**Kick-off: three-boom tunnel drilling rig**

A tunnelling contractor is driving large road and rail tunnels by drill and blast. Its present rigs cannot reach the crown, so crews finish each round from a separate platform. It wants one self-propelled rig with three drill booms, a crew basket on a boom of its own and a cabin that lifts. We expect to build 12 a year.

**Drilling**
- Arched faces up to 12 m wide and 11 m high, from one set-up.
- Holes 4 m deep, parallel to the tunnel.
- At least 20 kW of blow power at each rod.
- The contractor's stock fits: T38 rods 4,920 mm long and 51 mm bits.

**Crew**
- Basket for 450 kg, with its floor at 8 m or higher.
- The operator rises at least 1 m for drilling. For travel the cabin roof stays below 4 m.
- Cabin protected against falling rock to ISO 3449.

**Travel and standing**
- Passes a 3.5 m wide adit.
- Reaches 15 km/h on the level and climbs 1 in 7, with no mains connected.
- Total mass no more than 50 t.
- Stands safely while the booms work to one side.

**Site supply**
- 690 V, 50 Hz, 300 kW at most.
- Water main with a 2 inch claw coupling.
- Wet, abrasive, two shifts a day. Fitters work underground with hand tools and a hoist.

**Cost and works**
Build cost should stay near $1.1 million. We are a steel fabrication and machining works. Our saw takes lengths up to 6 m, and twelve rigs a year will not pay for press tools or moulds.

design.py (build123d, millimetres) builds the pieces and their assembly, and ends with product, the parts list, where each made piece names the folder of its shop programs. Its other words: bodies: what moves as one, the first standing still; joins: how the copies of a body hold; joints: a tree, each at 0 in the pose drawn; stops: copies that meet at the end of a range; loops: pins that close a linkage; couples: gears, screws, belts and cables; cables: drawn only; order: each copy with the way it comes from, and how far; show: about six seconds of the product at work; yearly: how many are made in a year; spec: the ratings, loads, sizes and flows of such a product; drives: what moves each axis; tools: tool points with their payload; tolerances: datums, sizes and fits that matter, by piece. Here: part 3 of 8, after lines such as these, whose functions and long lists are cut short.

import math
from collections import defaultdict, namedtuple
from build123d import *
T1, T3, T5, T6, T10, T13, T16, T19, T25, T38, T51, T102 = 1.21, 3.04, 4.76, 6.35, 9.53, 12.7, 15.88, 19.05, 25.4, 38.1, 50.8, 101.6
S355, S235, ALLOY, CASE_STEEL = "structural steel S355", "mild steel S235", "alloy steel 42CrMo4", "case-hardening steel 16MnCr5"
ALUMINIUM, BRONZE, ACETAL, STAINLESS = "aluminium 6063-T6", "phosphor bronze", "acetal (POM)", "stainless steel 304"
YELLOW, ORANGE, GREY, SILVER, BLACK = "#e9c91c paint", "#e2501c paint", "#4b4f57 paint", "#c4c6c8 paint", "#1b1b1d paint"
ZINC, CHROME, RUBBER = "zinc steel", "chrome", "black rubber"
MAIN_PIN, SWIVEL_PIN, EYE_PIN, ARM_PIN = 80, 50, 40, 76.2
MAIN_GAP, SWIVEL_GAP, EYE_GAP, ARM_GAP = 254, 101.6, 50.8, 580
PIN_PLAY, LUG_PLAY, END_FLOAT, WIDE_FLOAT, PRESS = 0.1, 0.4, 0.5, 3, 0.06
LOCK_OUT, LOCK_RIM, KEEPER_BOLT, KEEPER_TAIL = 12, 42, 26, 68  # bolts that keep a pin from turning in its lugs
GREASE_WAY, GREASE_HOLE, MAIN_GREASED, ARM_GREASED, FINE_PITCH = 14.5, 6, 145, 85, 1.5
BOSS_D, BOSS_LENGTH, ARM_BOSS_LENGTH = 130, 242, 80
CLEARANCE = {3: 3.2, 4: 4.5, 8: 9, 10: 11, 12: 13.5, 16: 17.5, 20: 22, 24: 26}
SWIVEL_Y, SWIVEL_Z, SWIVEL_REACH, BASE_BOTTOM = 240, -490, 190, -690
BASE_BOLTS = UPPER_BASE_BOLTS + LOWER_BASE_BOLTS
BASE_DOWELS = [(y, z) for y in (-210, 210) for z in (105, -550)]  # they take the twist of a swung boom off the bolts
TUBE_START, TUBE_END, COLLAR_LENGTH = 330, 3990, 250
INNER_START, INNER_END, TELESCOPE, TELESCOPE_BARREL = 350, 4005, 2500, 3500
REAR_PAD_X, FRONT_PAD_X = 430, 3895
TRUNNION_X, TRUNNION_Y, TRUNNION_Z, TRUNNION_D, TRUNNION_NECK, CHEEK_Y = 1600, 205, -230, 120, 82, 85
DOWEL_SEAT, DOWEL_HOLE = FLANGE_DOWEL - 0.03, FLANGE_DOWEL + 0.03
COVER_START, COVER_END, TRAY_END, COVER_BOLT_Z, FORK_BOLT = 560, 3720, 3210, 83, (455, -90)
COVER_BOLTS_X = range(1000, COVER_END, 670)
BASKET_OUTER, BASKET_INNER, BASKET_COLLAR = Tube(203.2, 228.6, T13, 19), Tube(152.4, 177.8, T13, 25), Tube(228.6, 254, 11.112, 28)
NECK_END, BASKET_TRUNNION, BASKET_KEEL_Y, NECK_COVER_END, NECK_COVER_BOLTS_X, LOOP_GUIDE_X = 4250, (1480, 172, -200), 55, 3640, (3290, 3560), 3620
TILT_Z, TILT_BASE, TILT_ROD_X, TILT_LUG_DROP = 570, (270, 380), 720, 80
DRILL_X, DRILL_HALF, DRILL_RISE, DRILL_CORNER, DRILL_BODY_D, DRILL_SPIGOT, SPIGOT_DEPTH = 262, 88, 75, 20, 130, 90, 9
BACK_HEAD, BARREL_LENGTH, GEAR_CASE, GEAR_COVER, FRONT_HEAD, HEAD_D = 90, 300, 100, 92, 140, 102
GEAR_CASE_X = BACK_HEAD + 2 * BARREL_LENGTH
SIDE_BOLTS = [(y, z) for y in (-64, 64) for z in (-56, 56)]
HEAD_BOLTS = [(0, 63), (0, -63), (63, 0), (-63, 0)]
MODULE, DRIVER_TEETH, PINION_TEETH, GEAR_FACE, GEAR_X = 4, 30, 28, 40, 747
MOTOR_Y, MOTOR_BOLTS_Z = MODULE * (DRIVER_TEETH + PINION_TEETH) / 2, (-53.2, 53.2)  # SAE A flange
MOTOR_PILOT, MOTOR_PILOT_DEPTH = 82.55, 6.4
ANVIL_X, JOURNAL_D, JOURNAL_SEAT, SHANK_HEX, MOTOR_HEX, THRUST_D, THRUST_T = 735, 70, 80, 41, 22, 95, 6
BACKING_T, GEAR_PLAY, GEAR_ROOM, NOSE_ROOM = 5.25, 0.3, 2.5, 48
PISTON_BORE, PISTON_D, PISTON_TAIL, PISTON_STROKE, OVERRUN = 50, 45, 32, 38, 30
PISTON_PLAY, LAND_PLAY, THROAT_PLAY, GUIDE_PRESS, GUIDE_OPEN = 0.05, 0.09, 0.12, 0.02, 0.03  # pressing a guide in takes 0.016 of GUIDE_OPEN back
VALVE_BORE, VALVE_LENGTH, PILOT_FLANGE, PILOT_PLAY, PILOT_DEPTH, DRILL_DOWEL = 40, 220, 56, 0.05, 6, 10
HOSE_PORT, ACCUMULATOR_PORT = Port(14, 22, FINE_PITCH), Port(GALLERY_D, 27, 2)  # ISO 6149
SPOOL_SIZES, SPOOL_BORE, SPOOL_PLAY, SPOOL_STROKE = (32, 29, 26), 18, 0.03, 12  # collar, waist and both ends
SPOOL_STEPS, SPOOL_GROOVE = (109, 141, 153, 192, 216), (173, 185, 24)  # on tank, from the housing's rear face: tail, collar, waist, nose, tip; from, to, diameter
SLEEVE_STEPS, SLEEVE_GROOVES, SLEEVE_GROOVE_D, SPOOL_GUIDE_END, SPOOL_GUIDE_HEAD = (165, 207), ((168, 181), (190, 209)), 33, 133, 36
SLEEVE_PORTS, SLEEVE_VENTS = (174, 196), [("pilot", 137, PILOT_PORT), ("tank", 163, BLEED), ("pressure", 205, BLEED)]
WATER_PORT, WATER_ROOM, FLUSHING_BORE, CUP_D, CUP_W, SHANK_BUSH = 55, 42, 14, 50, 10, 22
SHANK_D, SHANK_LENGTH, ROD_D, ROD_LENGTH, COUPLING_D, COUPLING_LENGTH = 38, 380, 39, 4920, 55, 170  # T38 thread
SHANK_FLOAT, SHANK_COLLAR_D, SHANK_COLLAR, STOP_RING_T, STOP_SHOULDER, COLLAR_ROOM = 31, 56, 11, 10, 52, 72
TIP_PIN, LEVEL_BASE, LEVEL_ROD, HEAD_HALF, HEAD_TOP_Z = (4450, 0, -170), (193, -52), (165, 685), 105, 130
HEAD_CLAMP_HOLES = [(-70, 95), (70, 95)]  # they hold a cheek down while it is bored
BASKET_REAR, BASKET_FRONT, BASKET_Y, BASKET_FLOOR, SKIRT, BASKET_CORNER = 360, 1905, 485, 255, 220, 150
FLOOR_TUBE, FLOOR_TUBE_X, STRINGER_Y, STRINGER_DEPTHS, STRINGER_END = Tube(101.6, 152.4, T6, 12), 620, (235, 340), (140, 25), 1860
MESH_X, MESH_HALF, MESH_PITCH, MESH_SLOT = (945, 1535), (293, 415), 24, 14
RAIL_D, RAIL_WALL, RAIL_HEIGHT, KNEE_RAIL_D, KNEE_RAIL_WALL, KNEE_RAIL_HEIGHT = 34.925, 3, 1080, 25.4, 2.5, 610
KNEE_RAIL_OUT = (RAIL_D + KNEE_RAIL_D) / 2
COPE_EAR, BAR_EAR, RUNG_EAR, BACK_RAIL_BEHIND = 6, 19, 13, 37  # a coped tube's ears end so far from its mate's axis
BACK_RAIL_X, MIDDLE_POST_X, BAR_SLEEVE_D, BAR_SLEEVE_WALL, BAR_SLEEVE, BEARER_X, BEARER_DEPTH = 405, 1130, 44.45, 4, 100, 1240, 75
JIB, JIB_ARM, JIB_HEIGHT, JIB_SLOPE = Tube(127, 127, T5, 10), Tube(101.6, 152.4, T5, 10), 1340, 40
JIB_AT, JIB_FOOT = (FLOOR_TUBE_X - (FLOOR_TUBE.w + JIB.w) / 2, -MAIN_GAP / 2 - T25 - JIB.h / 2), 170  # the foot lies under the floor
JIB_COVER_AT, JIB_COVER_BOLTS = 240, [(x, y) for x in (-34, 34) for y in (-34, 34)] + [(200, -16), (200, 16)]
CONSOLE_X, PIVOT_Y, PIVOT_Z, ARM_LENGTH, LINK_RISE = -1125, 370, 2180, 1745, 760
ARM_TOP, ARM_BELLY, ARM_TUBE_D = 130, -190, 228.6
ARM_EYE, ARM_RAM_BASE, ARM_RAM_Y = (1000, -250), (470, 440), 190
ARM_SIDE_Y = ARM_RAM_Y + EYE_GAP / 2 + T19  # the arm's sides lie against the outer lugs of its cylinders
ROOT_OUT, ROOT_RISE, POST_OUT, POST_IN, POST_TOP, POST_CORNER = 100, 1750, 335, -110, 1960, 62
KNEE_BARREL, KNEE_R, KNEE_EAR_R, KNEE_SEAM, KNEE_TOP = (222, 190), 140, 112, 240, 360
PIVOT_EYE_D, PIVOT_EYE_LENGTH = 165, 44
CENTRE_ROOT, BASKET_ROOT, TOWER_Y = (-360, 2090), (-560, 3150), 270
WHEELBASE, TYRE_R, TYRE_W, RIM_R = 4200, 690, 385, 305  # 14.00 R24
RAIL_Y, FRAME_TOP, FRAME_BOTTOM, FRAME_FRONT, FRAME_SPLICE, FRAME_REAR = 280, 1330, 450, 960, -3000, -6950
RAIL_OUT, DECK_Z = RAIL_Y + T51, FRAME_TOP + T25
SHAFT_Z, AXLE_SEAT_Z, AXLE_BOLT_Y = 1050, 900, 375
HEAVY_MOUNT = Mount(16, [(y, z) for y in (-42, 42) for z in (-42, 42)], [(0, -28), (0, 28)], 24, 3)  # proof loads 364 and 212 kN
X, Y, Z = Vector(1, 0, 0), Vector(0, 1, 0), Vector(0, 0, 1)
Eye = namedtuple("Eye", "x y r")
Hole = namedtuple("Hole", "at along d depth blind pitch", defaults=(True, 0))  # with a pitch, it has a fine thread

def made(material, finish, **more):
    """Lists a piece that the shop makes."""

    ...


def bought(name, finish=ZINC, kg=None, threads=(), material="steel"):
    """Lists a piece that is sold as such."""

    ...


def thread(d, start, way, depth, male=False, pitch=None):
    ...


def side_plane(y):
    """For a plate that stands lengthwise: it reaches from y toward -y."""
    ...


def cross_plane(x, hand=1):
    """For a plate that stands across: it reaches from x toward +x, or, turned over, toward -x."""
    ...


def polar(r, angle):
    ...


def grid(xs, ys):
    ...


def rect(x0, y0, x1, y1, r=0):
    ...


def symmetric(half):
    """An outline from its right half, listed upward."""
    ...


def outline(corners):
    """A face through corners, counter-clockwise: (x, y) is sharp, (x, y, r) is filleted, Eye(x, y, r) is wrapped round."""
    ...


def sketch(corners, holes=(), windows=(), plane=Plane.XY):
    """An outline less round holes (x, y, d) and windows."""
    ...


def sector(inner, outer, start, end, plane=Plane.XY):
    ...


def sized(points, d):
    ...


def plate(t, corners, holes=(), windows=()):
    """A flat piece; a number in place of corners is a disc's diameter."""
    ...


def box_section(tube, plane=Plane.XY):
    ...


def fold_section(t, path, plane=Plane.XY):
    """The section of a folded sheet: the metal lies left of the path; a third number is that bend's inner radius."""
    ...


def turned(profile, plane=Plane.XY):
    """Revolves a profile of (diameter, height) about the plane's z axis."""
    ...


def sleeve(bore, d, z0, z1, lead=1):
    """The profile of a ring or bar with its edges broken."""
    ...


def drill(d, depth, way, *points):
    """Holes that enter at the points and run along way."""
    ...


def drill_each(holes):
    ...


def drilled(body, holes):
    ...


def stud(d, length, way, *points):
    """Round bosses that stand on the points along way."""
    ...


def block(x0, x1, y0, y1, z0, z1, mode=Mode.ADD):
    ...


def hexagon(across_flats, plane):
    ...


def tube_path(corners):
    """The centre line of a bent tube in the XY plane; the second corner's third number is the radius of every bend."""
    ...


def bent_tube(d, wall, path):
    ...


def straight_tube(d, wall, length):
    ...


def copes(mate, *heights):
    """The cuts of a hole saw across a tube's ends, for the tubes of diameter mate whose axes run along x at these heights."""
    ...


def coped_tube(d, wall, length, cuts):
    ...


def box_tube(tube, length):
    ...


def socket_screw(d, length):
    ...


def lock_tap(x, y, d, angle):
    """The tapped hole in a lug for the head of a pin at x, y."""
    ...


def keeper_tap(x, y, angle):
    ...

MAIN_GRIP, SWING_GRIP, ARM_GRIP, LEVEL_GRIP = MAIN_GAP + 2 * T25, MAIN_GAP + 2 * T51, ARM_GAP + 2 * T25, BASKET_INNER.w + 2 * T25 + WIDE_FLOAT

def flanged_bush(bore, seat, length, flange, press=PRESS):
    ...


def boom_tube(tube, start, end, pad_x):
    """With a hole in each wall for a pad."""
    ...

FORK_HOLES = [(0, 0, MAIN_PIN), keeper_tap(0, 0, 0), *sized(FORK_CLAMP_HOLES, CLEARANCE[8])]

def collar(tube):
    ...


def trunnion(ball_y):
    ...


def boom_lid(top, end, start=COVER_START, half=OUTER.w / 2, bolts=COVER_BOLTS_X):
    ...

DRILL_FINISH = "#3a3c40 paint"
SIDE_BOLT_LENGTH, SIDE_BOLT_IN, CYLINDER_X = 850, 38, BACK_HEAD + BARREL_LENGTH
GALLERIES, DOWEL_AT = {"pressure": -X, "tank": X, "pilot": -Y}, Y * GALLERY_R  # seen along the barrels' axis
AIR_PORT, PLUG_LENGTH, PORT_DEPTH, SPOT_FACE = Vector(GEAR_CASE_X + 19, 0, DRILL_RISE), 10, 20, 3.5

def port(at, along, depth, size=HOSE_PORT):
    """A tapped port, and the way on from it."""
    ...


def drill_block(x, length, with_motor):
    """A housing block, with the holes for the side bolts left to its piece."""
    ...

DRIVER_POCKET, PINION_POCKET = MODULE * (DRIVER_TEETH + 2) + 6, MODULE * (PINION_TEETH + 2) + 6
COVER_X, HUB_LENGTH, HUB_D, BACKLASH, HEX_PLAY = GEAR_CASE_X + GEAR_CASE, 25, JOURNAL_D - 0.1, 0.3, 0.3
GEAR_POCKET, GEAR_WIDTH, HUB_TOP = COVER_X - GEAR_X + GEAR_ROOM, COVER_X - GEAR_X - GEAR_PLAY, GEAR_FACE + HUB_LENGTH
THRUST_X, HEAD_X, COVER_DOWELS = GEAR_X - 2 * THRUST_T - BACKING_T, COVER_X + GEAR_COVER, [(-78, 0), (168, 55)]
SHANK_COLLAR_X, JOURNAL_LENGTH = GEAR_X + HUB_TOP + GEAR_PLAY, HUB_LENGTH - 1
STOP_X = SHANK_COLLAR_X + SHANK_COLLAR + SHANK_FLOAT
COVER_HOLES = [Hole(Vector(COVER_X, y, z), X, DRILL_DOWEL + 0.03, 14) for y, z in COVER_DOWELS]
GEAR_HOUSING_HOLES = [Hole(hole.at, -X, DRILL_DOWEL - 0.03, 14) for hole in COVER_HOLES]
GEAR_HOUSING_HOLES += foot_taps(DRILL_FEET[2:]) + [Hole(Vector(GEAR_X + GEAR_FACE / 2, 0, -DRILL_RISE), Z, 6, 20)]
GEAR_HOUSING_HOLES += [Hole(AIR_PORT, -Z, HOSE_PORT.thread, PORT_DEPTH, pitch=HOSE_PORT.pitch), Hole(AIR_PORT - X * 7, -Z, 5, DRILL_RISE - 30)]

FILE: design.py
@made(ALLOY, DRILL_FINISH)
def make_gear_housing():
    """Oiled air comes in on top, passes the journals, the gears and the shank, and leaves by the drain beneath."""
    with BuildPart() as part:
        drill_block(GEAR_CASE_X, GEAR_CASE, True)
        drill(DRILL_SPIGOT, SPIGOT_DEPTH, X, (GEAR_CASE_X, 0, 0))
        drill(MOTOR_PILOT, MOTOR_PILOT_DEPTH + 0.6, X, (GEAR_CASE_X, MOTOR_Y, 0))
        drill(JOURNAL_SEAT, GEAR_CASE, X, (GEAR_CASE_X, 0, 0), (GEAR_CASE_X, MOTOR_Y, 0))
        drill(THRUST_D + 1, COVER_X - THRUST_X, -X, (COVER_X, 0, 0))
        drill(DRIVER_POCKET, GEAR_POCKET, -X, (COVER_X, 0, 0))
        drill(PINION_POCKET, GEAR_POCKET, -X, (COVER_X, MOTOR_Y, 0))
        drill(CLEARANCE[16], GEAR_CASE, X, *[(GEAR_CASE_X, y, z) for y, z in SIDE_BOLTS])
        drill(12, 28, X, *[(GEAR_CASE_X, MOTOR_Y, z) for z in MOTOR_BOLTS_Z])
        drill_each(GEAR_HOUSING_HOLES)
    return part.part


@made(ALLOY, DRILL_FINISH, threads=[thread(16, (COVER_X, y, z), X, SIDE_BOLT_IN + 5) for y, z in SIDE_BOLTS])
def make_gear_cover():
    """The shank's collar floats in it, as far as the stop ring."""
    with BuildPart() as part:
        drill_block(COVER_X, GEAR_COVER, True)
        drill(JOURNAL_SEAT, HUB_LENGTH + 2, X, (COVER_X, 0, 0), (COVER_X, MOTOR_Y, 0))
        for d, end in ((COLLAR_ROOM, STOP_X), (JOURNAL_D, STOP_X + STOP_RING_T), (STOP_SHOULDER, HEAD_X)):
            drill(d, end - COVER_X, X, (COVER_X, 0, 0))
        drill(JOURNAL_D, PILOT_DEPTH, -X, (HEAD_X, 0, 0))
        drill(16, SIDE_BOLT_IN + 8, X, *[(COVER_X, y, z) for y, z in SIDE_BOLTS])
        drill(12, 28, -X, *[(HEAD_X, y, z) for y, z in HEAD_BOLTS])
        drill_each(COVER_HOLES)
    return part.part


def stop_ring(stock=0):
    """stock is left on the rim, for grinding."""
    d, bore = JOURNAL_D + PRESS, SHANK_D + 2
    rim = [(d - 2, 0), (d + 2 * stock, 1 + stock), (d + 2 * stock, STOP_RING_T - 1 - stock), (d - 2, STOP_RING_T)]
    return turned([(bore, 0), *rim, (bore, STOP_RING_T)])


@made(CASE_STEEL, "steel")
def make_stop_ring():
    """It takes the shank's collar when the rod is pulled back, and leads that into the cover and the side bolts."""
    return stop_ring()


@made(BRONZE, BRONZE)
def make_journal_bush():
    return turned(sleeve(JOURNAL_D, JOURNAL_SEAT + PRESS, 0, JOURNAL_LENGTH))


@bought(f"needle thrust bearing AXK 7095 with two washers, {JOURNAL_D} x {THRUST_D} x {THRUST_T}, 54 kN", "steel", 0.12)
def make_thrust_bearing():
    return straight_tube(THRUST_D, (THRUST_D - JOURNAL_D - 0.2) / 2, THRUST_T)

@bought(f"recoil ring {JOURNAL_D + 2} x {THRUST_D} x {THRUST_T}, polyurethane 95 Shore A", RUBBER, 0.022, material="TPU")
def make_recoil_ring():
    return straight_tube(THRUST_D, (THRUST_D - JOURNAL_D - 2) / 2, THRUST_T)


@bought(f"housing washer GS 81114, {JOURNAL_D + 2} x {THRUST_D} x {BACKING_T}, hardened", "steel", 0.12)
def make_backing_washer():
    """It backs the whole face of the recoil ring, which gives 0.7 under the feed's 20 kN; the gear has 2.5 behind it."""
    return straight_tube(THRUST_D, (THRUST_D - JOURNAL_D - 2) / 2, BACKING_T)


WATER_SEAT, CUP_SEAT = Vector(0, HEAD_D / 2 - SPOT_FACE, WATER_PORT), SHANK_BUSH + CUP_W
HEAD_HOLES = [Hole(Vector(x, y, 16), -Z, CLEARANCE[12], 16, False) for x, y in HEAD_BOLTS]
HEAD_HOLES += [Hole(WATER_SEAT + Y * SPOT_FACE, -Y, 34, SPOT_FACE), *port(WATER_SEAT, -Y, HEAD_D / 2 - 15)]


def head_body():
    inside = [(CUP_D, FRONT_HEAD), (CUP_D, FRONT_HEAD - CUP_SEAT), (WATER_ROOM, FRONT_HEAD - CUP_SEAT), (WATER_ROOM, CUP_SEAT), (CUP_D, CUP_SEAT)]
    return turned([(CUP_D, 0), (150, 0), (150, 16), (HEAD_D, 16), (HEAD_D, FRONT_HEAD - 34), (JOURNAL_D + 4, FRONT_HEAD), *inside])


@made(STAINLESS, STAINLESS)
def make_flushing_head():
    """The water's room lies between two cup seals, each behind a bush."""
    return drilled(head_body(), HEAD_HOLES)


@made(BRONZE, BRONZE)
def make_shank_bush():
    """The flange of the rear one centres the flushing head in the cover."""
    return flanged_bush(SHANK_D + 0.15, CUP_D, SHANK_BUSH, JOURNAL_D - 0.1)


def gear_section(teeth):
    """Involute teeth of 20 degrees, the first on the x axis."""
    pitch = MODULE * teeth / 2
    base, root, tip = pitch * math.cos(math.radians(20)), pitch - 1.25 * MODULE, pitch + MODULE

    def involute(r):
        angle = math.acos(min(base / r, 1))
        return math.degrees(math.tan(angle) - angle)

    radii = [max(base, root) + (tip - max(base, root)) * k / 4 for k in range(5)]
    half = 90 / teeth - math.degrees(BACKLASH / 4 / pitch) + involute(pitch)
    with BuildSketch() as drawn:
        with BuildLine():
            for k in range(teeth):
                at, step = 360 * k / teeth, 360 / teeth
                up, down = ([polar(r, at + s * (half - involute(r))) for r in radii] for s in (-1, 1))
                Spline(*up)
                Line(up[-1], down[-1])
                Spline(*down)
                Polyline(down[0], polar(root, at + half), polar(root, at + step - half), polar(radii[0], at + step - half + involute(radii[0])))
        make_face()
    return drawn.sketch


def hubbed_gear(teeth, rear_hub, across_flats, recess=0):
    """recess: how deep the rear hub is opened for the piston."""
    with BuildPart() as part:
        extrude(gear_section(teeth), amount=GEAR_WIDTH)
        add(turned(sleeve(0, HUB_D, -rear_hub, HUB_TOP)))
        extrude(hexagon(across_flats + HEX_PLAY, Plane.XY.offset(-rear_hub)), amount=HUB_TOP + rear_hub, mode=Mode.SUBTRACT)
        if recess:
            drill(NOSE_ROOM, recess, Z, (0, 0, -rear_hub))
    return part.part


DRIVER_HUB = GEAR_X - THRUST_X + HUB_LENGTH
DRIVER, PINION = (DRIVER_TEETH, DRIVER_HUB, SHANK_HEX, OVERRUN + 3), (PINION_TEETH, HUB_LENGTH, MOTOR_HEX)


@made(CASE_STEEL, "steel")
def make_driver_gear():
    return hubbed_gear(*DRIVER)


@made(CASE_STEEL, "steel")
def make_pinion():
    return hubbed_gear(*PINION)


ROTATION_MOTOR = "orbital hydraulic motor 200 cm3, 600 Nm at 210 bar, 370 rpm, SAE A flange"


@bought(ROTATION_MOTOR, DRILL_FINISH, 8)
def make_rotation_motor():
    with BuildPart() as part:
        stud(86, 180, -Z, (0, 0, 0))
        extrude(sketch([Eye(0, MOTOR_BOLTS_Z[0], 15), Eye(0, 0, 44), Eye(0, MOTOR_BOLTS_Z[1], 15), Eye(0, 0, 44)]), amount=-14)
        drill(CLEARANCE[12], 14, -Z, *[(0, z, 0) for z in MOTOR_BOLTS_Z])
        stud(MOTOR_PILOT - 0.05, MOTOR_PILOT_DEPTH, Z, (0, 0, 0))
        drill(28, 120 + MOTOR_PILOT_DEPTH, -Z, (0, 0, MOTOR_PILOT_DEPTH))
        drill(60, 40, -Z, (0, 0, -80))
    return part.part


@bought(ROTATION_MOTOR, "steel", 1.5)
def make_motor_shaft():
    seat = GEAR_X - HUB_LENGTH - GEAR_CASE_X - 1
    with BuildPart() as part:
        add(turned([(0, -119.8), (59.8, -119.8), (59.8, -80.2), (27.9, -80.2), (27.9, seat), (0, seat)]))
        extrude(hexagon(MOTOR_HEX, Plane.XY.offset(seat)), amount=HUB_TOP)
    return part.part


PORT_STUD = 14


def port_stud(size):
    return [thread(size.thread, (0, 0, 0), -Z, PORT_STUD, True, size.pitch)]


@bought("diaphragm accumulator 0.16 l, 250 bar, stud M27x2 with seal", DRILL_FINISH, 1.8, port_stud(ACCUMULATOR_PORT))
def make_accumulator():
    way, neck, _ = ACCUMULATOR_PORT
    return turned([(way, -PORT_STUD), (neck, -PORT_STUD), (neck, 0), (38, 0), (38, 4), (84, 4), (84, 29), (70, 46), (40, 56), (0, 56), (0, 20), (way, 20)])


@bought("hose fitting, stud M22x1.5 with seal, 400 bar", ZINC, 0.12, port_stud(HOSE_PORT))
def make_hose_fitting():
    with BuildPart() as part:
        extrude(hexagon(27, Plane.XY), amount=12)
        stud(HOSE_PORT.thread, 40, Z, (0, 0, -PORT_STUD))
        drill(HOSE_PORT.way, 40, Z, (0, 0, -PORT_STUD))
    return part.part


def cross_holes(d, z, across):
    return [Hole(Z * z - way * (across / 2), way, d, across, False) for way in (X, Y)]


SLEEVE_HOLES = [hole for z in SLEEVE_PORTS for hole in cross_holes(9.8, z, VALVE_BORE)]
SLEEVE_HOLES += [Hole(GALLERIES[line] * (VALVE_BORE / 2 + 1) + Z * z, -GALLERIES[line], d, 10, False) for line, z, d in SLEEVE_VENTS]
SPOOL_HOLES = cross_holes(9, (SPOOL_GROOVE[0] + SPOOL_GROOVE[1]) / 2, SPOOL_SIZES[1])


def valve_sleeve_blank(stock=0):
    """stock is left for grinding."""
    d, flange, (collar, waist, nose) = VALVE_BORE + GUIDE_PRESS + 2 * stock, PILOT_FLANGE - PILOT_PLAY + 2 * stock, (size - 2 * stock for size in SPOOL_SIZES)
    grooves = [p for near, far in SLEEVE_GROOVES for p in ((d, near), (SLEEVE_GROOVE_D, near), (SLEEVE_GROOVE_D, far), (d, far))]
    outside = [(flange, -PILOT_DEPTH), (flange, PILOT_DEPTH), (d, PILOT_DEPTH), *grooves, (d, VALVE_LENGTH - 1 - stock), (VALVE_BORE - 2, VALVE_LENGTH)]
    bore = [(nose, VALVE_LENGTH), (nose, SLEEVE_STEPS[1]), (waist, SLEEVE_STEPS[1]), (waist, SLEEVE_STEPS[0]), (collar, SLEEVE_STEPS[0]), (collar, 0), (SPOOL_GUIDE_HEAD, 0), (SPOOL_GUIDE_HEAD, -PILOT_DEPTH)]
    return turned(outside + bore)


@made(CASE_STEEL, "steel")
def make_valve_sleeve():
    """Pressed in with its ports on the cross ways. Its flange centres the barrel on the back head."""
    return drilled(valve_sleeve_blank(), SLEEVE_HOLES)


def spool_blank(stock=0):
    (collar, waist, end), (tail, collar_from, collar_to, shoulder, tip), (near, far, floor) = (size - SPOOL_PLAY + 2 * stock for size in SPOOL_SIZES), SPOOL_STEPS, SPOOL_GROOVE
    groove = [(waist, near), (floor, near), (floor, far), (waist, far)]
    return turned([(SPOOL_BORE, tail), (end, tail), (end, collar_from), (collar, collar_from), (collar, collar_to), (waist, collar_to), *groove, (waist, shoulder), (end, shoulder), (end, tip), (SPOOL_BORE, tip)])


@made(CASE_STEEL, "steel")
def make_valve_spool():
    """Its bore opens on the room behind the piston. Pressure on its shoulder (130 mm2) holds its groove on the tank ports;
    pilot oil behind its collar (273 mm2) throws the groove over to the pressure ports."""
    return drilled(spool_blank(), SPOOL_HOLES)


def spool_guide_blank(stock=0):
    d, bore, head = SPOOL_SIZES[0] - SPOOL_PLAY + 2 * stock, SPOOL_SIZES[2] - 2 * stock, SPOOL_GUIDE_HEAD - 0.2
    return turned([(SPOOL_BORE, -PILOT_DEPTH), (head, -PILOT_DEPTH), (head, 0), (d, 0), (d, SPOOL_GUIDE_END), (bore, SPOOL_GUIDE_END), (bore, SPOOL_STEPS[0]), (SPOOL_BORE, SPOOL_STEPS[0])])


@made(CASE_STEEL, "steel")
def make_spool_guide():
    """It bears and stops the spool's tail; the back head traps its collar."""
    return spool_guide_blank()


@bought(f"ROD M16x{SIDE_BOLT_LENGTH}", "blackened steel")
def make_side_bolt():
    return turned([(0, 0), (16, 0), (16, -SIDE_BOLT_LENGTH), (0, -SIDE_BOLT_LENGTH)])


def rope_thread(start, way, depth, male):
    return thread(SHANK_D, (0, 0, start), way, depth, male, 15.6)


@bought("shank adapter T38", "steel", 3.9, [rope_thread(SHANK_LENGTH, -Z, 85, True)])
def make_shank_adapter():
    """Flushing water enters at its waist and leaves through its bore, into the rod."""
    collar, waist = SHANK_COLLAR_X - ANVIL_X, HEAD_X + WATER_PORT - ANVIL_X
    shoulder = [(SHANK_COLLAR_D, collar), (SHANK_COLLAR_D, collar + SHANK_COLLAR), (SHANK_D, collar + SHANK_COLLAR)]
    groove = [(SHANK_D, waist - 18), (SHANK_D - 4, waist - 12), (SHANK_D - 4, waist + 12), (SHANK_D, waist + 18)]
    with BuildPart() as part:
        extrude(hexagon(SHANK_HEX, Plane.XY), amount=collar)
        add(turned([(0, collar), *shoulder, *groove, (SHANK_D, SHANK_LENGTH), (0, SHANK_LENGTH)]))
        drill(FLUSHING_BORE, SHANK_LENGTH, Z, (0, 0, waist - 10))
        drill(10, SHANK_D / 2, Y, (0, 0, waist))
    return part.part


@bought(f"coupling sleeve T38, {COUPLING_D} x {COUPLING_LENGTH}", "steel", 1.7, [rope_thread(-85, Z, COUPLING_LENGTH, False)])
def make_coupling():
    return turned(sleeve(SHANK_D, COUPLING_D, -COUPLING_LENGTH / 2, COUPLING_LENGTH / 2))


@bought(f"drifter rod T38, round {ROD_D} x {ROD_LENGTH}", "steel", 40, [rope_thread(0, Z, 85, True), rope_thread(ROD_LENGTH, -Z, 70, True)])
def make_drill_rod():
    return turned([(FLUSHING_BORE, 0), (SHANK_D, 0), (SHANK_D, 90), (ROD_D, 92), (ROD_D, ROD_LENGTH - 77), (SHANK_D, ROD_LENGTH - 75), (SHANK_D, ROD_LENGTH), (FLUSHING_BORE, ROD_LENGTH)])


@bought("button bit 51 mm, T38", "steel", 0.9, [rope_thread(0, -Z, 70, False)])
def make_drill_bit():
    with BuildPart() as part:
        add(turned([(SHANK_D, -70), (47, -70), (47, 10), (51, 28), (42, 36), (8, 36), (8, 0), (SHANK_D, 0)]))
        with Locations((0, 0, 34)), PolarLocations(14, 5):
            Sphere(5)
    return part.part


# ---------------------------------------------------------------- basket


@made(S355, YELLOW)
def make_basket_tube():
    with BuildPart() as part:
        boom_tube(BASKET_OUTER, TUBE_START, TUBE_END, FRONT_PAD_X)
        for s in (-1, 1):
            drill(10, BASKET_OUTER.wall, -Y * s, *[(x, s * BASKET_OUTER.w / 2, COVER_BOLT_Z) for x in NECK_COVER_BOLTS_X])
    return part.part


@made(S355, YELLOW)
def make_tube_doubler():
    """It stiffens the tube's side as far as the cylinders, and runs on as the rail of the hose tray."""
    corners = [(TUBE_START, -95), (1560, -95, 60), (1760, 35, 60), (TRAY_END, 35, 10), (TRAY_END, 95), (TUBE_START, 95)]
    return plate(T25, corners, [(x, COVER_BOLT_Z, 10) for x in COVER_BOLTS_X if x < TRAY_END])


@made(S355, YELLOW)
def make_basket_fork():
    return plate(T25, [Eye(0, 0, 100), (470, -110, 30), (545, 0, 60), (470, 110, 30)], FORK_HOLES)


@made(S355, YELLOW)
def make_basket_keel():
    """Two of these deepen the boom's root between its cylinders, and carry their trunnion."""
    x, _, z = BASKET_TRUNNION
    top = -BASKET_OUTER.h / 2 - z
    return plate(T25, [(420 - x, top), (560 - x, -25, 80), (-260, -25, 150), (-90, -100, 80), (110, -100, 80), (270, top - 14), (270, top)], [(0, 0, TRUNNION_D + LUG_PLAY)])


@made(S355, YELLOW)
def make_basket_trunnion():
    return trunnion(BASKET_TRUNNION[1])


@made(S355, YELLOW)
def make_basket_collar():
    return collar(BASKET_COLLAR)


@made(S235, YELLOW)
def make_neck_cover():
    """The step from the hose tray down to the collar."""
    return boom_lid(BASKET_OUTER.h / 2 + 50, NECK_COVER_END, TRAY_END + 5, BASKET_OUTER.w / 2, NECK_COVER_BOLTS_X)


@made(S355, SILVER)
def make_neck_tube():
    with BuildPart() as part:
        boom_tube(BASKET_INNER, INNER_START, NECK_END, REAR_PAD_X)
    return part.part


@made(S355, SILVER)
def make_neck_end():
    """It stands inside the neck, and takes the telescope's rod."""
    y, z = BASKET_INNER.w / 2 - BASKET_INNER.wall - 0.2, BASKET_INNER.h / 2 - BASKET_INNER.wall - 0.2
    return plate(T25, rect(-y, -z, y, z, BASKET_INNER.r - BASKET_INNER.wall), [(0, 0, CLEARANCE[HEAVY_MOUNT.rod_thread])])


@made(S355, SILVER)
def make_tip_cheek():
    """It lies on the neck's side, and reaches down to the basket's pin and on to the foot of the level cylinder."""
    root, axis = NECK_END - 150 - TIP_PIN[0], -TIP_PIN[2]
    corners = [(root, axis - 62, 20), (root + 130, axis - 62, 60), Eye(0, 0, 92), Eye(*LEVEL_BASE, 48), (60, 120, 150), (root + 200, axis + 62, 100), (root, axis + 62, 20)]
    return plate(T25, corners, [(0, 0, BOSS_D + LUG_PLAY), (*LEVEL_BASE, EYE_PIN), lock_tap(*LEVEL_BASE, EYE_PIN, 90)])


@made(S355, YELLOW)
def make_head_cheek():  # the pair is welded on a turned spacer that sets its gap
    corners = [(-HEAD_HALF, -HEAD_HALF, 25), (HEAD_HALF, -HEAD_HALF, 25), (HEAD_HALF, HEAD_TOP_Z), (-HEAD_HALF, HEAD_TOP_Z)]
    return plate(T25, corners, [(0, 0, MAIN_PIN), keeper_tap(0, 0, 90), *sized(HEAD_CLAMP_HOLES, CLEARANCE[8])])


@made(S355, YELLOW)
def make_basket_carrier():
    """A side of the upright head; it reaches under the floor's cross tube, and ends in the foot that the basket is set down on."""
    rear, front, under = FLOOR_TUBE_X - FLOOR_TUBE.w / 2, FLOOR_TUBE_X + FLOOR_TUBE.w / 2, BASKET_FLOOR - FLOOR_TUBE.h
    foot = [(HEAD_HALF, 20), (390, 20, 40), (460, -150, 20), (600, -150, 20), (front, 20, 40), (front, under), (rear, under), (rear, BASKET_FLOOR)]
    column = [(BASKET_REAR - 20, BASKET_FLOOR, 15), Eye(*LEVEL_ROD, 55), (30, LEVEL_ROD[1] + 55, 30), (10, 290, 100), (-HEAD_HALF, HEAD_TOP_Z), (HEAD_HALF, HEAD_TOP_Z)]
    return plate(T13, foot + column, [(*LEVEL_ROD, EYE_PIN), lock_tap(*LEVEL_ROD, EYE_PIN, 90)])


def stringer_y(x):
    start = FLOOR_TUBE_X + FLOOR_TUBE.w / 2
    return STRINGER_Y[0] + (STRINGER_Y[1] - STRINGER_Y[0]) * (x - start) / (STRINGER_END - start)


STRINGER_RUN = Vector(STRINGER_END - FLOOR_TUBE_X - FLOOR_TUBE.w / 2, STRINGER_Y[1] - STRINGER_Y[0])
MESH_BOLTS = grid((-220, 220), (12 - MESH_HALF[1], MESH_HALF[1] - 12))


@made(S355, YELLOW)
def make_basket_floor():
    """A frame, open under the mesh between its stringers and bearers."""
    corners = [(BASKET_REAR, -BASKET_Y, 6), (BASKET_FRONT, -BASKET_Y, BASKET_CORNER), (BASKET_FRONT, BASKET_Y, BASKET_CORNER), (BASKET_REAR, BASKET_Y, 6)]
    half, edge = JIB.w / 2 + 1, MESH_HALF[1] - 25
    windows = [rect(JIB_AT[0] - half, JIB_AT[1] - half, JIB_AT[0] + half, JIB_AT[1] + half, JIB.r)]
    for x in MESH_X:
        rear, front = x - MESH_HALF[0] + 25, x + MESH_HALF[0] - 25
        near, far = round(stringer_y(rear)), round(stringer_y(front))
        windows.append(sized([(rear, 20 - near), (front, 20 - far), (front, far - 20), (rear, near - 20)], 12))
        windows += [sized([(rear, s * (near + 20)), (front, s * (far + 20)), (front, s * edge), (rear, s * edge)], 12) for s in (-1, 1)]
    return plate(T6, corners, [(x + dx, y, 8) for x in MESH_X for dx, y in MESH_BOLTS], windows)


@made(S355, ZINC)
def make_floor_mesh():
    """Its slots let no 15 mm ball through."""
    x, y = MESH_HALF
    slots = [rect(start, row - MESH_SLOT / 2, start + 260, row + MESH_SLOT / 2) for start in (-266, 6) for row in range(-372, 373, MESH_PITCH)]
    return plate(T5, rect(-x, -y, x, y, 10), sized(MESH_BOLTS, CLEARANCE[8]), slots)


@made(S355, YELLOW)
def make_floor_tube():
    return box_tube(FLOOR_TUBE, 2 * (STRINGER_Y[0] + 70))


@made(S355, YELLOW)
def make_floor_stringer():
    length = math.floor(STRINGER_RUN.length)
    x = round((BEARER_X - STRINGER_END + STRINGER_RUN.X) * STRINGER_RUN.length / STRINGER_RUN.X)
    notch = [(x + 12, 0), (x + 12, -BEARER_DEPTH / 2), (x - 13, -BEARER_DEPTH / 2), (x - 13, 0)]
    return plate(T19, [(0, -STRINGER_DEPTHS[0]), (length, -STRINGER_DEPTHS[1], 10), (length, 0), *notch, (0, 0)])


@made(S355, YELLOW)
def make_floor_bearer():
    """It lies across under the floor, halved into the two stringers."""
    edge, y = BASKET_Y - 8, round(stringer_y(BEARER_X))
    return plate(T19, symmetric([(y - 12, -BEARER_DEPTH), (y - 12, -BEARER_DEPTH / 2), (y + 12, -BEARER_DEPTH / 2), (y + 12, -BEARER_DEPTH), (edge, -20, 10), (edge, 0)]))


@made(S235, YELLOW)
def make_basket_skirt():
    y, front, r = BASKET_Y - 8, BASKET_FRONT - 8, BASKET_CORNER - 8
    with BuildPart() as part:
        extrude(fold_section(T3, [(BASKET_REAR + 10, -y), (front, -y, r), (front, y, r), (BASKET_REAR + 10, y)]), amount=SKIRT)
    return part.part


BASKET_SENSOR = (-330, 130)


@made(S235, YELLOW)
def make_basket_back():
    half = BASKET_Y - 8 - T3
    return plate(T5, rect(-half, 0, half, SKIRT), [(*BASKET_SENSOR, CLEARANCE[16])])


RAIL_Y_BASKET, RAIL_X_BASKET = BASKET_Y - 45, BASKET_FRONT - 45
POSTS = [(x, s * RAIL_Y_BASKET) for x in (BACK_RAIL_X, MIDDLE_POST_X) for s in (-1, 1)] + [(RAIL_X_BASKET, s * 290) for s in (-1, 1)]
POST_COPES = copes(RAIL_D, RAIL_HEIGHT)
BACK_RAIL_COPES, DROP_BAR_COPES = (copes(mate, -ear, 2 * RAIL_Y_BASKET - ear) for mate, ear in ((RAIL_D, COPE_EAR), (BAR_SLEEVE_D, BAR_EAR)))


def rail_path(out):
    y, front, rear = RAIL_Y_BASKET + out, RAIL_X_BASKET + out, BASKET_REAR - 15 + out
    return tube_path([(rear, -y), (front, -y, 120 + out), (front, y), (rear, y)])


@made(S235, YELLOW)
def make_top_rail():
    return bent_tube(RAIL_D, RAIL_WALL, rail_path(0))


@made(S235, YELLOW)
def make_knee_rail():
    return bent_tube(KNEE_RAIL_D, KNEE_RAIL_WALL, rail_path(KNEE_RAIL_OUT))


@made(S235, YELLOW)
def make_rail_saddle():
    """Welded round a post; the knee rail lies on it."""
    tip = KNEE_RAIL_OUT + KNEE_RAIL_D / 2
    return plate(T6, [Eye(0, 0, 25), (tip, -16, 5), (tip, 16, 5)], [(0, 0, RAIL_D + 0.3)])


@made(S235, YELLOW)
def make_rail_post():
    return coped_tube(RAIL_D, RAIL_WALL, RAIL_HEIGHT - COPE_EAR, POST_COPES)


@made(S235, YELLOW)
def make_back_rail():
    return coped_tube(RAIL_D, RAIL_WALL, 2 * (RAIL_Y_BASKET - COPE_EAR), BACK_RAIL_COPES)


@made(S235, YELLOW)
def make_drop_bar():
    """The knee rail of the entrance: it is lifted to climb in, and falls shut."""
    return coped_tube(KNEE_RAIL_D, KNEE_RAIL_WALL, 2 * (RAIL_Y_BASKET - BAR_EAR), DROP_BAR_COPES)


@made(S235, YELLOW)
def make_bar_sleeve():
    return straight_tube(BAR_SLEEVE_D, BAR_SLEEVE_WALL, BAR_SLEEVE)


@made(S355, YELLOW)
def make_jib_post():
    """It bears the harness eyes, so it goes through the floor and is welded down the side of a carrier."""
    with BuildPart() as part:
        extrude(box_section(JIB, Plane.XY.offset(-JIB_FOOT - T6)), amount=JIB_FOOT + T6 + JIB_HEIGHT)
        drill(CLEARANCE[16], JIB.wall, -Y, (0, JIB.h / 2, JIB_HEIGHT - 130))
    return part.part


@made(S355, YELLOW)
def make_jib_arm():
    with BuildPart() as part:
        extrude(box_section(JIB_ARM), amount=1500)
        drill(50, JIB_ARM.wall, X, (-JIB_ARM.w / 2, 0, JIB_COVER_AT))
        drill(8, JIB_ARM.wall, X, *[(-JIB_ARM.w / 2, y, JIB_COVER_AT + z) for z, y in JIB_COVER_BOLTS])
    return part.part


@made(S235, YELLOW)
def make_jib_cover():
    return plate(T6, [Eye(0, 0, 62), Eye(JIB_COVER_BOLTS[-1][0], 0, 32)], sized(JIB_COVER_BOLTS, CLEARANCE[8]))


# ---------------------------------------------------------------- console

ARM_HOLE, PIVOT_BORE = PIVOT_EYE_D + LUG_PLAY, ARM_PIN + PIN_PLAY
TOWER_TOP = PIVOT_Z + LINK_RISE + 110


PIVOT_EYE_HOLES = [Hole(Vector(KEEPER_TAIL, 0, PIVOT_EYE_LENGTH), -Z, 12, 28)]
PIVOT_EYE_HOLES += [Hole(Vector(0, s * 66, PIVOT_EYE_LENGTH), -Z, CLEARANCE[8], PIVOT_EYE_LENGTH, False) for s in (-1, 1)]  # for the boring rig


def pivot_eye_blank(stock=0):
    """stock is left in the bore until the eye is welded in."""
    d, bore, top = PIVOT_EYE_D, PIVOT_BORE - 2 * stock, PIVOT_EYE_LENGTH
    return turned([(bore, 0), (d - 2, 0), (d, 1), (d, top - 3), (d - 6, top), (PIVOT_BORE + 2, top), (bore, top - 1 - stock)])


@made(S355, YELLOW)
def make_pivot_eye():
    return drilled(pivot_eye_blank(), PIVOT_EYE_HOLES)


@made(S355, YELLOW)
def make_tower_plate():
    half = [(RAIL_OUT, FRAME_TOP), (RAIL_OUT, 1900, 200), Eye(PIVOT_Y, PIVOT_Z, 140), (310, 2480, 150), (310, 2720, 150), Eye(PIVOT_Y, PIVOT_Z + LINK_RISE, 110)]
    pivots = grid((-PIVOT_Y, PIVOT_Y), (PIVOT_Z, PIVOT_Z + LINK_RISE))
    return plate(T25, symmetric(half), sized(pivots, ARM_HOLE) + [(0, 1600, 220)])


TOWER_WALL_Y, TOWER_PORT = 125, (-590, 1520)


@made(S355, YELLOW)
def make_tower_wall():
    return plate(T51, rect(-ARM_GAP / 2, FRAME_TOP, ARM_GAP / 2, TOWER_TOP - 30), [(0, 1750, 240)])


@made(S355, YELLOW)
def make_tower_roof():
    return plate(T19, rect(-ARM_GAP / 2, -190, ARM_GAP / 2, 190))


FACE_BELOW, FACE_ABOVE = CENTRE_ROOT[1] - FRAME_TOP, 230
TOWER_FRONT, LOWER_FACE_TOP, UPPER_FACE = CONSOLE_X + ARM_GRIP / 2, CENTRE_ROOT[1] + FACE_ABOVE, (BASKET_ROOT[1] - FACE_BELOW, BASKET_ROOT[1] + FACE_ABOVE)
VALVE_BOLTS, MODULE_BOLTS, TOWER_VALVES, TOWER_MODULES = (-150, 150), (-84, 84), ((-600, 1900), (-700, 2720)), ((-655, 2200), (-690, 2420))
BASE_SEAT_HOLES = sized(BASE_BOLTS, 20) + sized(BASE_DOWELS, DOWEL_SEAT)


@made(S355, YELLOW)
def make_tower_cheek():
    low, high = CENTRE_ROOT[0] - T25, BASKET_ROOT[0] - T25
    corners = [(TOWER_FRONT, FRAME_TOP), (low, FRAME_TOP), (low, LOWER_FACE_TOP), (high, UPPER_FACE[0]), (high, UPPER_FACE[1]), (high - 80, UPPER_FACE[1]), (TOWER_FRONT, TOWER_TOP)]
    for z in (PIVOT_Z + LINK_RISE, PIVOT_Z):  # notches round the arms' eyes
        corners += [(TOWER_FRONT, z + 55), (TOWER_FRONT + 25, z + 55, 12), (TOWER_FRONT + 25, z - 55, 12), (TOWER_FRONT, z - 55)]
    taps = [(x, z + k, 12) for x, z in TOWER_VALVES for k in VALVE_BOLTS] + [(x, z + k, 8) for x, z in TOWER_MODULES for k in MODULE_BOLTS]
    return plate(T25, corners, [(*TOWER_PORT, 200), *taps])


@made(S355, YELLOW)
def make_tower_face():
    """The seat of a boom's base."""
    return plate(T25, rect(-TOWER_Y - 45, -FACE_BELOW, TOWER_Y + 45, FACE_ABOVE, 10), BASE_SEAT_HOLES)


ARM_BOSSES = sized([(0, 0), (ARM_LENGTH, 0)], BOSS_D + LUG_PLAY)
ARM_WEB, ARM_SENSOR = (330, ARM_LENGTH - 330), (ARM_LENGTH / 2, -100)
ARM_FLOOR = ARM_EYE[1] + TILT_LUG_DROP
ARM_TUBES = grid(ARM_WEB, [ARM_FLOOR + T25 + ARM_TUBE_D / 2])


@made(S355, YELLOW)
def make_arm_side():
    corners = [Eye(0, 0, ARM_TOP), (ARM_WEB[0] - 40, ARM_BELLY, 300), (ARM_WEB[1] + 40, ARM_BELLY, 300), Eye(ARM_LENGTH, 0, ARM_TOP)]
    return plate(T38, corners, ARM_BOSSES + sized(ARM_TUBES, 140) + [(*ARM_SENSOR, 16)])


@made(S355, YELLOW)
def make_arm_web():
    return plate(T25, rect(ARM_WEB[0], -ARM_SIDE_Y, ARM_WEB[1], ARM_SIDE_Y))


@made(S355, YELLOW)
def make_arm_tube():
    """It shuts an end of the arm's box, which the boom's weight twists."""
    return straight_tube(ARM_TUBE_D, T19, 2 * ARM_SIDE_Y)


@made(S355, YELLOW)
def make_link_bar():
    near, far = 220, ARM_LENGTH - 220
    return plate(T25, [Eye(0, 0, 88), (near, -55, 200), (far, -55, 200), Eye(ARM_LENGTH, 0, 88), (far, 55, 200), (near, 55, 200)], ARM_BOSSES)


POST_HALF, POST_MIDDLE, POST_BACK, POST_CREST, POST_STRAP = ARM_GAP / 2 + T13, (POST_OUT + POST_IN) / 2, (-222, 1250), 120, (935, 1035)
POST_FACE, POST_SLOPE = POST_HALF + T25, [POST_BACK, (POST_CREST, POST_TOP - 16), (POST_HALF, POST_TOP - 16)]
SLOPE_ANGLE = math.degrees(math.atan2(POST_SLOPE[1][1] - POST_BACK[1], POST_CREST - POST_BACK[0]))
SLOPE_PLANE = Plane((POST_BACK[0], 0, POST_BACK[1]), X, Z).rotated((0, -SLOPE_ANGLE, 0)).offset(T13)
POST_VALVE, POST_MODULE, SHIELD_BOLTS, SHIELD_Y, POST_LIP, INNER_WEB_Z = 285, 525, (115, 722), 210, 10, 1360
FLAP_BOLTS, FLAP_HALF, FLAP = grid((-60, 210), [905]), 180, [(0, 925), (0, 880), (62, 855), (110, 430)]
GUN_HOLE, FLAP_MIDDLE = 30, (FLAP_BOLTS[0][0] + FLAP_BOLTS[1][0]) / 2

@made(S355, ORANGE)
def make_knee_cheek():
    """It shuts the barrel's end, and reaches in to the arm's pin."""
    (x, z), r = KNEE_BARREL, KNEE_R + 3
    return plate(T25, [Eye(0, 0, KNEE_EAR_R), Eye(x, z, r), (45, z + 10, 100)], [(0, 0, ARM_HOLE)])


@made(S355, ORANGE)
def make_knee_shell():
    """The barrel: from under the neck's outer wall round to the inside."""
    rise = math.degrees(math.asin((KNEE_SEAM - T10 - KNEE_BARREL[1]) / KNEE_R))
    with BuildPart() as part:
        extrude(sector(KNEE_R - T13, KNEE_R, 180 - rise, 360 + rise), amount=2 * POST_HALF)
    return part.part


KNEE_DOME = [(2 * KNEE_R - 6, 0), (2 * KNEE_R - 6, 8), (2 * KNEE_R - 24, 20), (2 * KNEE_R - 90, 30), (0, 30)]


@made(S355, ORANGE)
def make_knee_cap():
    return turned([(0, 0), *KNEE_DOME])


@made(S355, ORANGE)
def make_knee_deck():
    """The neck stands on it, and the barrel hangs under it."""
    return plate(T10, rect(-POST_HALF, 3 - KNEE_R, POST_HALF, KNEE_R - 3))


def post_channel(s, t, bottom, top, inner=POST_IN, grow=0):
    """The post's round-cornered section, which is open toward the rig; s is its side."""
    half, out, r = ARM_GAP / 2 + grow, POST_OUT - T13 + grow, POST_CORNER + grow
    path = [(-half, inner), (-half, out, r), (half, out, r), (half, inner)]
    return extrude(fold_section(t, [(s * x, s * y, *bend) for x, y, *bend in path], Plane.XY.offset(bottom)), amount=top - bottom)


KNEE_STEP = T16 - T13  # the knee's neck is thicker than the post, on the inside


@made(S355, ORANGE)
def make_knee_neck():
    with BuildPart() as part:
        post_channel(1, T16, KNEE_SEAM, KNEE_TOP, grow=-KNEE_STEP)
        extrude(sketch([(POST_IN, KNEE_SEAM), (60, KNEE_SEAM), (POST_IN, KNEE_TOP - 25)], plane=cross_plane(-POST_HALF)), amount=2 * POST_HALF, mode=Mode.SUBTRACT)
    return part.part


def post_shell(s):
    (x, z), top = POST_BACK, POST_SLOPE[1][1]
    with BuildPart() as part:
        post_channel(s, T13, KNEE_TOP, top)
        run_out, rise = polar(22, SLOPE_ANGLE)
        slope = [(-POST_HALF, z), (x, z), (POST_CREST - run_out, top - rise), (POST_CREST + 22, top), (-POST_HALF, top)]
        extrude(sketch(slope, plane=side_plane(POST_OUT)), amount=2 * POST_OUT, mode=Mode.SUBTRACT)
        drill(ARM_HOLE, 2 * POST_HALF, X, (-POST_HALF, 0, LINK_RISE))
        drill(10, T13, -X, *[(POST_HALF, s * y, z) for y, z in FLAP_BOLTS])
    return part.part


@made(S355, YELLOW)
def make_right_post():
    return post_shell(-1)


@made(S355, YELLOW)
def make_left_post():
    return post_shell(1)


@made(S355, YELLOW)
def make_post_front():
    """The boom's base is bolted to it."""
    return plate(T25, rect(ROOT_OUT - 250, ROOT_RISE + BASE_BOTTOM, ROOT_OUT + 250, POST_TOP, 40), [(ROOT_OUT + y, ROOT_RISE + z, d) for y, z, d in BASE_SEAT_HOLES])


@made(S355, YELLOW)
def make_post_inner_web():
    """It closes the post's head above where the link swings."""
    rear = POST_BACK[0] + (INNER_WEB_Z - POST_BACK[1]) / math.tan(math.radians(SLOPE_ANGLE))
    return plate(T13, [(rear, INNER_WEB_Z), (ARM_GAP / 2, INNER_WEB_Z), (ARM_GAP / 2, POST_SLOPE[2][1]), (*POST_SLOPE[1], 32)])


POST_DRAIN, POST_SCALLOP = 30, 80  # the box drains at its foot, and the web's seam keeps away from the module's threads


@made(S355, YELLOW)
def make_post_web():
    """It makes a closed box of the post's outer half, from the knee up to the top of the head."""
    half, taps = ARM_GAP / 2, [Vector(POST_BACK) + polar(POST_MODULE + x, SLOPE_ANGLE) for x in MODULE_BOLTS]
    foot = [(half - KNEE_STEP, KNEE_SEAM), (half - KNEE_STEP, KNEE_TOP), (half, KNEE_TOP)]
    head = [(half, POST_SLOPE[2][1]), (*POST_SLOPE[1], 32), POST_BACK, (-half, POST_BACK[1])]
    notches = [(0, KNEE_SEAM, POST_DRAIN), *[(tap.X, tap.Y, POST_SCALLOP) for tap in taps]]
    return plate(T19, foot + head + [(-x, z) for x, z in reversed(foot)], notches)


@made(S355, YELLOW)
def make_post_strap():
    with BuildPart() as part:
        post_channel(1, T6, *POST_STRAP, grow=T13)
    return part.part


@made(S355, YELLOW)
def make_post_back():
    width = POST_OUT - POST_IN + 2 * POST_LIP
    with BuildPart() as part:
        extrude(fold_section(T13, POST_SLOPE, side_plane(width / 2)), amount=width)
        for d, points in ((12, grid([POST_VALVE], VALVE_BOLTS)), (8, [(POST_MODULE + x, 0) for x in MODULE_BOLTS]), (10, grid(SHIELD_BOLTS, VALVE_BOLTS))):
            drill(d, T13, -SLOPE_PLANE.z_dir, *[SLOPE_PLANE.from_local_coords(p) for p in points])
    return part.part


SHIELD = [(SHIELD_BOLTS[0] + 35, 0), (SHIELD_BOLTS[0] + 35, 130), (530, 340), (SHIELD_BOLTS[1] - 35, 310), (SHIELD_BOLTS[1] - 35, 0)]
SHIELD_CHEEK = [(170, 12), (640, 12), (790, 170), (810, 320), (570, 375), (140, 140)]


@made(S235, YELLOW)
def make_valve_shield():
    with BuildPart() as part:
        extrude(fold_section(T3, [(SHIELD_BOLTS[0] - 20, 0), *SHIELD, (SHIELD_BOLTS[1] + 20, 0)], side_plane(SHIELD_Y)), amount=2 * SHIELD_Y)
        drill(CLEARANCE[10], T3, Z, *[(x, y, 0) for x, y in grid(SHIELD_BOLTS, VALVE_BOLTS)])
    return part.part


@made(S235, YELLOW)
def make_shield_cheek():
    return plate(T3, sized(SHIELD_CHEEK, 30))


LAMP_HOOD, LAMP_HOOD_W, LAMP_Z, LAMP_LEAD = [(60, 0), (-45, 0), (-130, 105), (-130, 320), (90, 320)], 200, 205, 50
STALK_X, STALK_REACH, STALK_RISE, STALK_TURNS = 200, 360, 280, {"right": 0, "left": 82}


@made(S355, YELLOW)
def make_lamp_stalk():
    x, z = -STALK_REACH, STALK_RISE
    return plate(T19, [(-40, 0), (40, 0), (10, 60, 60), (x + 25, z - 20, 20), (x + 25, z), (x - 25, z), (x - 25, z - 40, 40), (-40, 35, 30)])


@made(S235, YELLOW)
def make_lamp_hood():
    with BuildPart() as part:
        extrude(fold_section(T5, LAMP_HOOD, side_plane(LAMP_HOOD_W / 2)), amount=LAMP_HOOD_W)
        drill(CLEARANCE[16], T5, -X, (LAMP_HOOD[2][0], 0, LAMP_Z))
        drill(14, T5, -X, (LAMP_HOOD[2][0], 0, LAMP_Z - LAMP_LEAD))
    return part.part


@made(S235, YELLOW)
def make_lamp_cheek():
    with BuildPart() as part:
        with BuildSketch():
            add(outline(sized([*reversed(LAMP_HOOD), (LAMP_HOOD[-1][0], 105)], 10)))
            offset(amount=T5)
        extrude(amount=T3)
    return part.part


@made(S235, "#33363b paint")
def make_pin_guard():
    """A flap that hangs before the link's pin."""
    (x0, z0), (x1, z1) = FLAP[-2:]
    at, out = Vector(x0 + (x1 - x0) * (LINK_RISE - z0) / (z1 - z0), 0, LINK_RISE), Vector(z0 - z1, 0, x1 - x0).normalized()
    with BuildPart() as part:
        extrude(fold_section(T3, FLAP, side_plane(FLAP_HALF)), amount=2 * FLAP_HALF)
        drill(CLEARANCE[10], T3, X, *[(0, y - FLAP_MIDDLE, z) for y, z in FLAP_BOLTS])
        drill(GUN_HOLE, T3, out, at - Y * FLAP_MIDDLE, at + Y * FLAP_MIDDLE)  # for the grease gun
    return part.part


STUD = [thread(16, (0, 0, 0), -Z, 24, male=True)]


@bought("work lamp 24 V 70 W, IP67, M16 stud", "#d8dadc plastic", 1.4, STUD)
def make_work_lamp():
    with BuildPart() as part:
        extrude(sketch(rect(-80, -48, 80, 48, 18)), amount=75)
        extrude(sketch(rect(-70, -38, 70, 38, 12), plane=Plane.XY.offset(75)), amount=-5, mode=Mode.SUBTRACT)
        stud(16, 24, -Z, (0, 0, 0))
    return part.part


@bought("flood lamp 24 V 70 W, IP67, M16 stud", "#6f7478 plastic", 3, STUD)
def make_post_lamp():
    with BuildPart() as part:
        loft([sketch(rect(-60, -70, 60, 70, 18)), sketch(rect(-88, -100, 88, 100, 18), plane=Plane.XY.offset(130))])
        extrude(sketch(rect(-88, -100, 88, 100, 18), plane=Plane.XY.offset(130)), amount=50)
        extrude(sketch(rect(-76, -88, 76, 88, 12), plane=Plane.XY.offset(180)), amount=-5, mode=Mode.SUBTRACT)
        stud(16, 24, -Z, (0, 0, 0))
    return part.part


@bought("emergency stop button in housing, two NC contacts, 24 V 6 A, M16 stud", "#c8201a plastic", 0.4, STUD, "plastic")
def make_stop_button():
    with BuildPart() as part:
        extrude(sketch(rect(-38, -38, 38, 38, 8)), amount=55)
        add(turned([(0, -24), (16, -24), (16, 0), (24, 55), (24, 70), (44, 72), (40, 84), (0, 88)]))
    return part.part


@bought("proportional valve block, eight sections, load sensing, 250 bar, with through ports, sixteen pilot solenoids 24 V 0.2 A", BLACK, 42)
def make_valve_block():
    with BuildPart() as part:
        block(-60, 60, -175, 175, 0, 14)
        block(-60, 60, -124, 124, 0, 120)
        for y in range(-105, 106, 30):
            stud(26, 200, X, (-100, y, 70))
            stud(20, 22, Z, (-25, y, 120), (25, y, 120))
        drill(CLEARANCE[12], 14, Z, *[(0, y, 0) for y in VALVE_BOLTS])
    return part.part


# ---------------------------------------------------------------- valve module: a CAN node for each boom

BOARD_W, BOARD_L, BOARD_T, BOARD_R, BOARD_Z, BOARD_HOLES = 76, 116, 1.6, 6, 15, grid((-32, 32), (-52, 52))
CASE_W, CASE_L, CASE_HEIGHT, CASE_FLOOR, CASE_WALL, CASE_EAR = 101.6, 144, 48, 10, 10, 10
CASE_WELLS = [(40, 47), (27, 61)]  # half sizes; they leave four corner ledges, on which the board lies
GASKET_T, GASKET_W, GASKET_SEAT = 3, 5, 2  # the lid squeezes it by a third
LID_SCREWS, LID_TAP, GLANDS_Y, GLAND_Z = grid((-45, 45), (-66, 66)), 12, (-35, 0, 35), 33
HEADERS = {"supply": (-31, 37), "sensors": (-31, 15), "stop": (-31, -36), "A": (31, 26), "B": (31, -26)}


def case_mouth(grow=0):
    x, y = CASE_W / 2 - CASE_WALL + grow, CASE_L / 2 - CASE_WALL + grow
    return rect(-x, -y, x, y, 8 + grow)


@made("aluminium 6061-T6", "aluminium")
def make_module_case():
    w, length = CASE_W / 2, CASE_L / 2
    with BuildPart() as part:
        block(-w, w, -length - 24, length + 24, 0, CASE_EAR)
        block(-w, w, -length, length, 0, CASE_HEIGHT)
        extrude(sketch(case_mouth(), plane=Plane.XY.offset(BOARD_Z)), amount=CASE_HEIGHT, mode=Mode.SUBTRACT)
        extrude(sketch(case_mouth(GASKET_W), plane=Plane.XY.offset(CASE_HEIGHT)), amount=-GASKET_SEAT, mode=Mode.SUBTRACT)
        for x, y in CASE_WELLS:
            extrude(sketch(rect(-x, -y, x, y, 8), plane=Plane.XY.offset(CASE_FLOOR)), amount=BOARD_Z - CASE_FLOOR, mode=Mode.SUBTRACT)
        drill(CLEARANCE[8], CASE_EAR, Z, *[(0, y, 0) for y in MODULE_BOLTS])
        drill(4, 10.5, -Z, *[(x, y, BOARD_Z) for x, y in BOARD_HOLES])
        drill(4, LID_TAP, -Z, *[(x, y, CASE_HEIGHT) for x, y in LID_SCREWS])
        drill(16, CASE_WALL, X, *[(-w, y, GLAND_Z) for y in GLANDS_Y])
    return part.part


@made(S235, YELLOW)
def make_module_lid():
    return plate(T3, rect(-CASE_W / 2, -CASE_L / 2, CASE_W / 2, CASE_L / 2, 3), sized(LID_SCREWS, CLEARANCE[4]))


@made("foam", RUBBER)
def make_lid_gasket():
    """Closed-cell EPDM, self-adhesive."""
    return plate(GASKET_T, case_mouth(GASKET_W - 0.2), windows=[case_mouth()])


@made("FR4", "green plastic")
def make_valve_board():
    return plate(BOARD_T, rect(-BOARD_W / 2, -BOARD_L / 2, BOARD_W / 2, BOARD_L / 2, BOARD_R), sized(BOARD_HOLES, CLEARANCE[4]))


@bought("ISO4762 M4x10")
def make_lid_screw():
    return socket_screw(4, 10)


@bought("cable gland M16x1.5, IP68", "black plastic", 0.01, [thread(16, (0, 0, 0), -Z, 10, True, FINE_PITCH)], "PA6")
def make_cable_gland():
    with BuildPart() as part:
        extrude(hexagon(22, Plane.XY), amount=22)
        stud(16, 10, -Z, (0, 0, 0))
        drill(10.5, 32, Z, (0, 0, -10))
    return part.part


# ---------------------------------------------------------------- frame

SEAT_TOP, REAR_AXLE_X, NOSE_DECK = AXLE_SEAT_Z + T25, -WHEELBASE, ((200, 1250), (FRAME_FRONT, 1010))
CROSS_MEMBERS = (-5800, -4820, -3660, FRAME_SPLICE - T51 / 2, CONSOLE_X - ARM_GRIP / 2, TOWER_FRONT - T51)
HOSE_WAY_Y, HOSE_WAY_Z, BEARING_SEAT_Z = 230, (940, 1275), 950
TAIL_Z, NOSE_END = 720, tuple(Vector(NOSE_DECK[0]) * 0.02 + Vector(NOSE_DECK[1]) * 0.98)[:2]
NOTCH_R, DOUBLER_Y = 160, RAIL_Y - T51  # over the front axle the rails are doubled, and their notch is well rounded
NOSE_WALL_X, NOSE_FLOOR_Z, NOSE_LAP, NOSE_WALL_HOLE, NOSE_DRAIN = 520, 515, 150, 120, 40
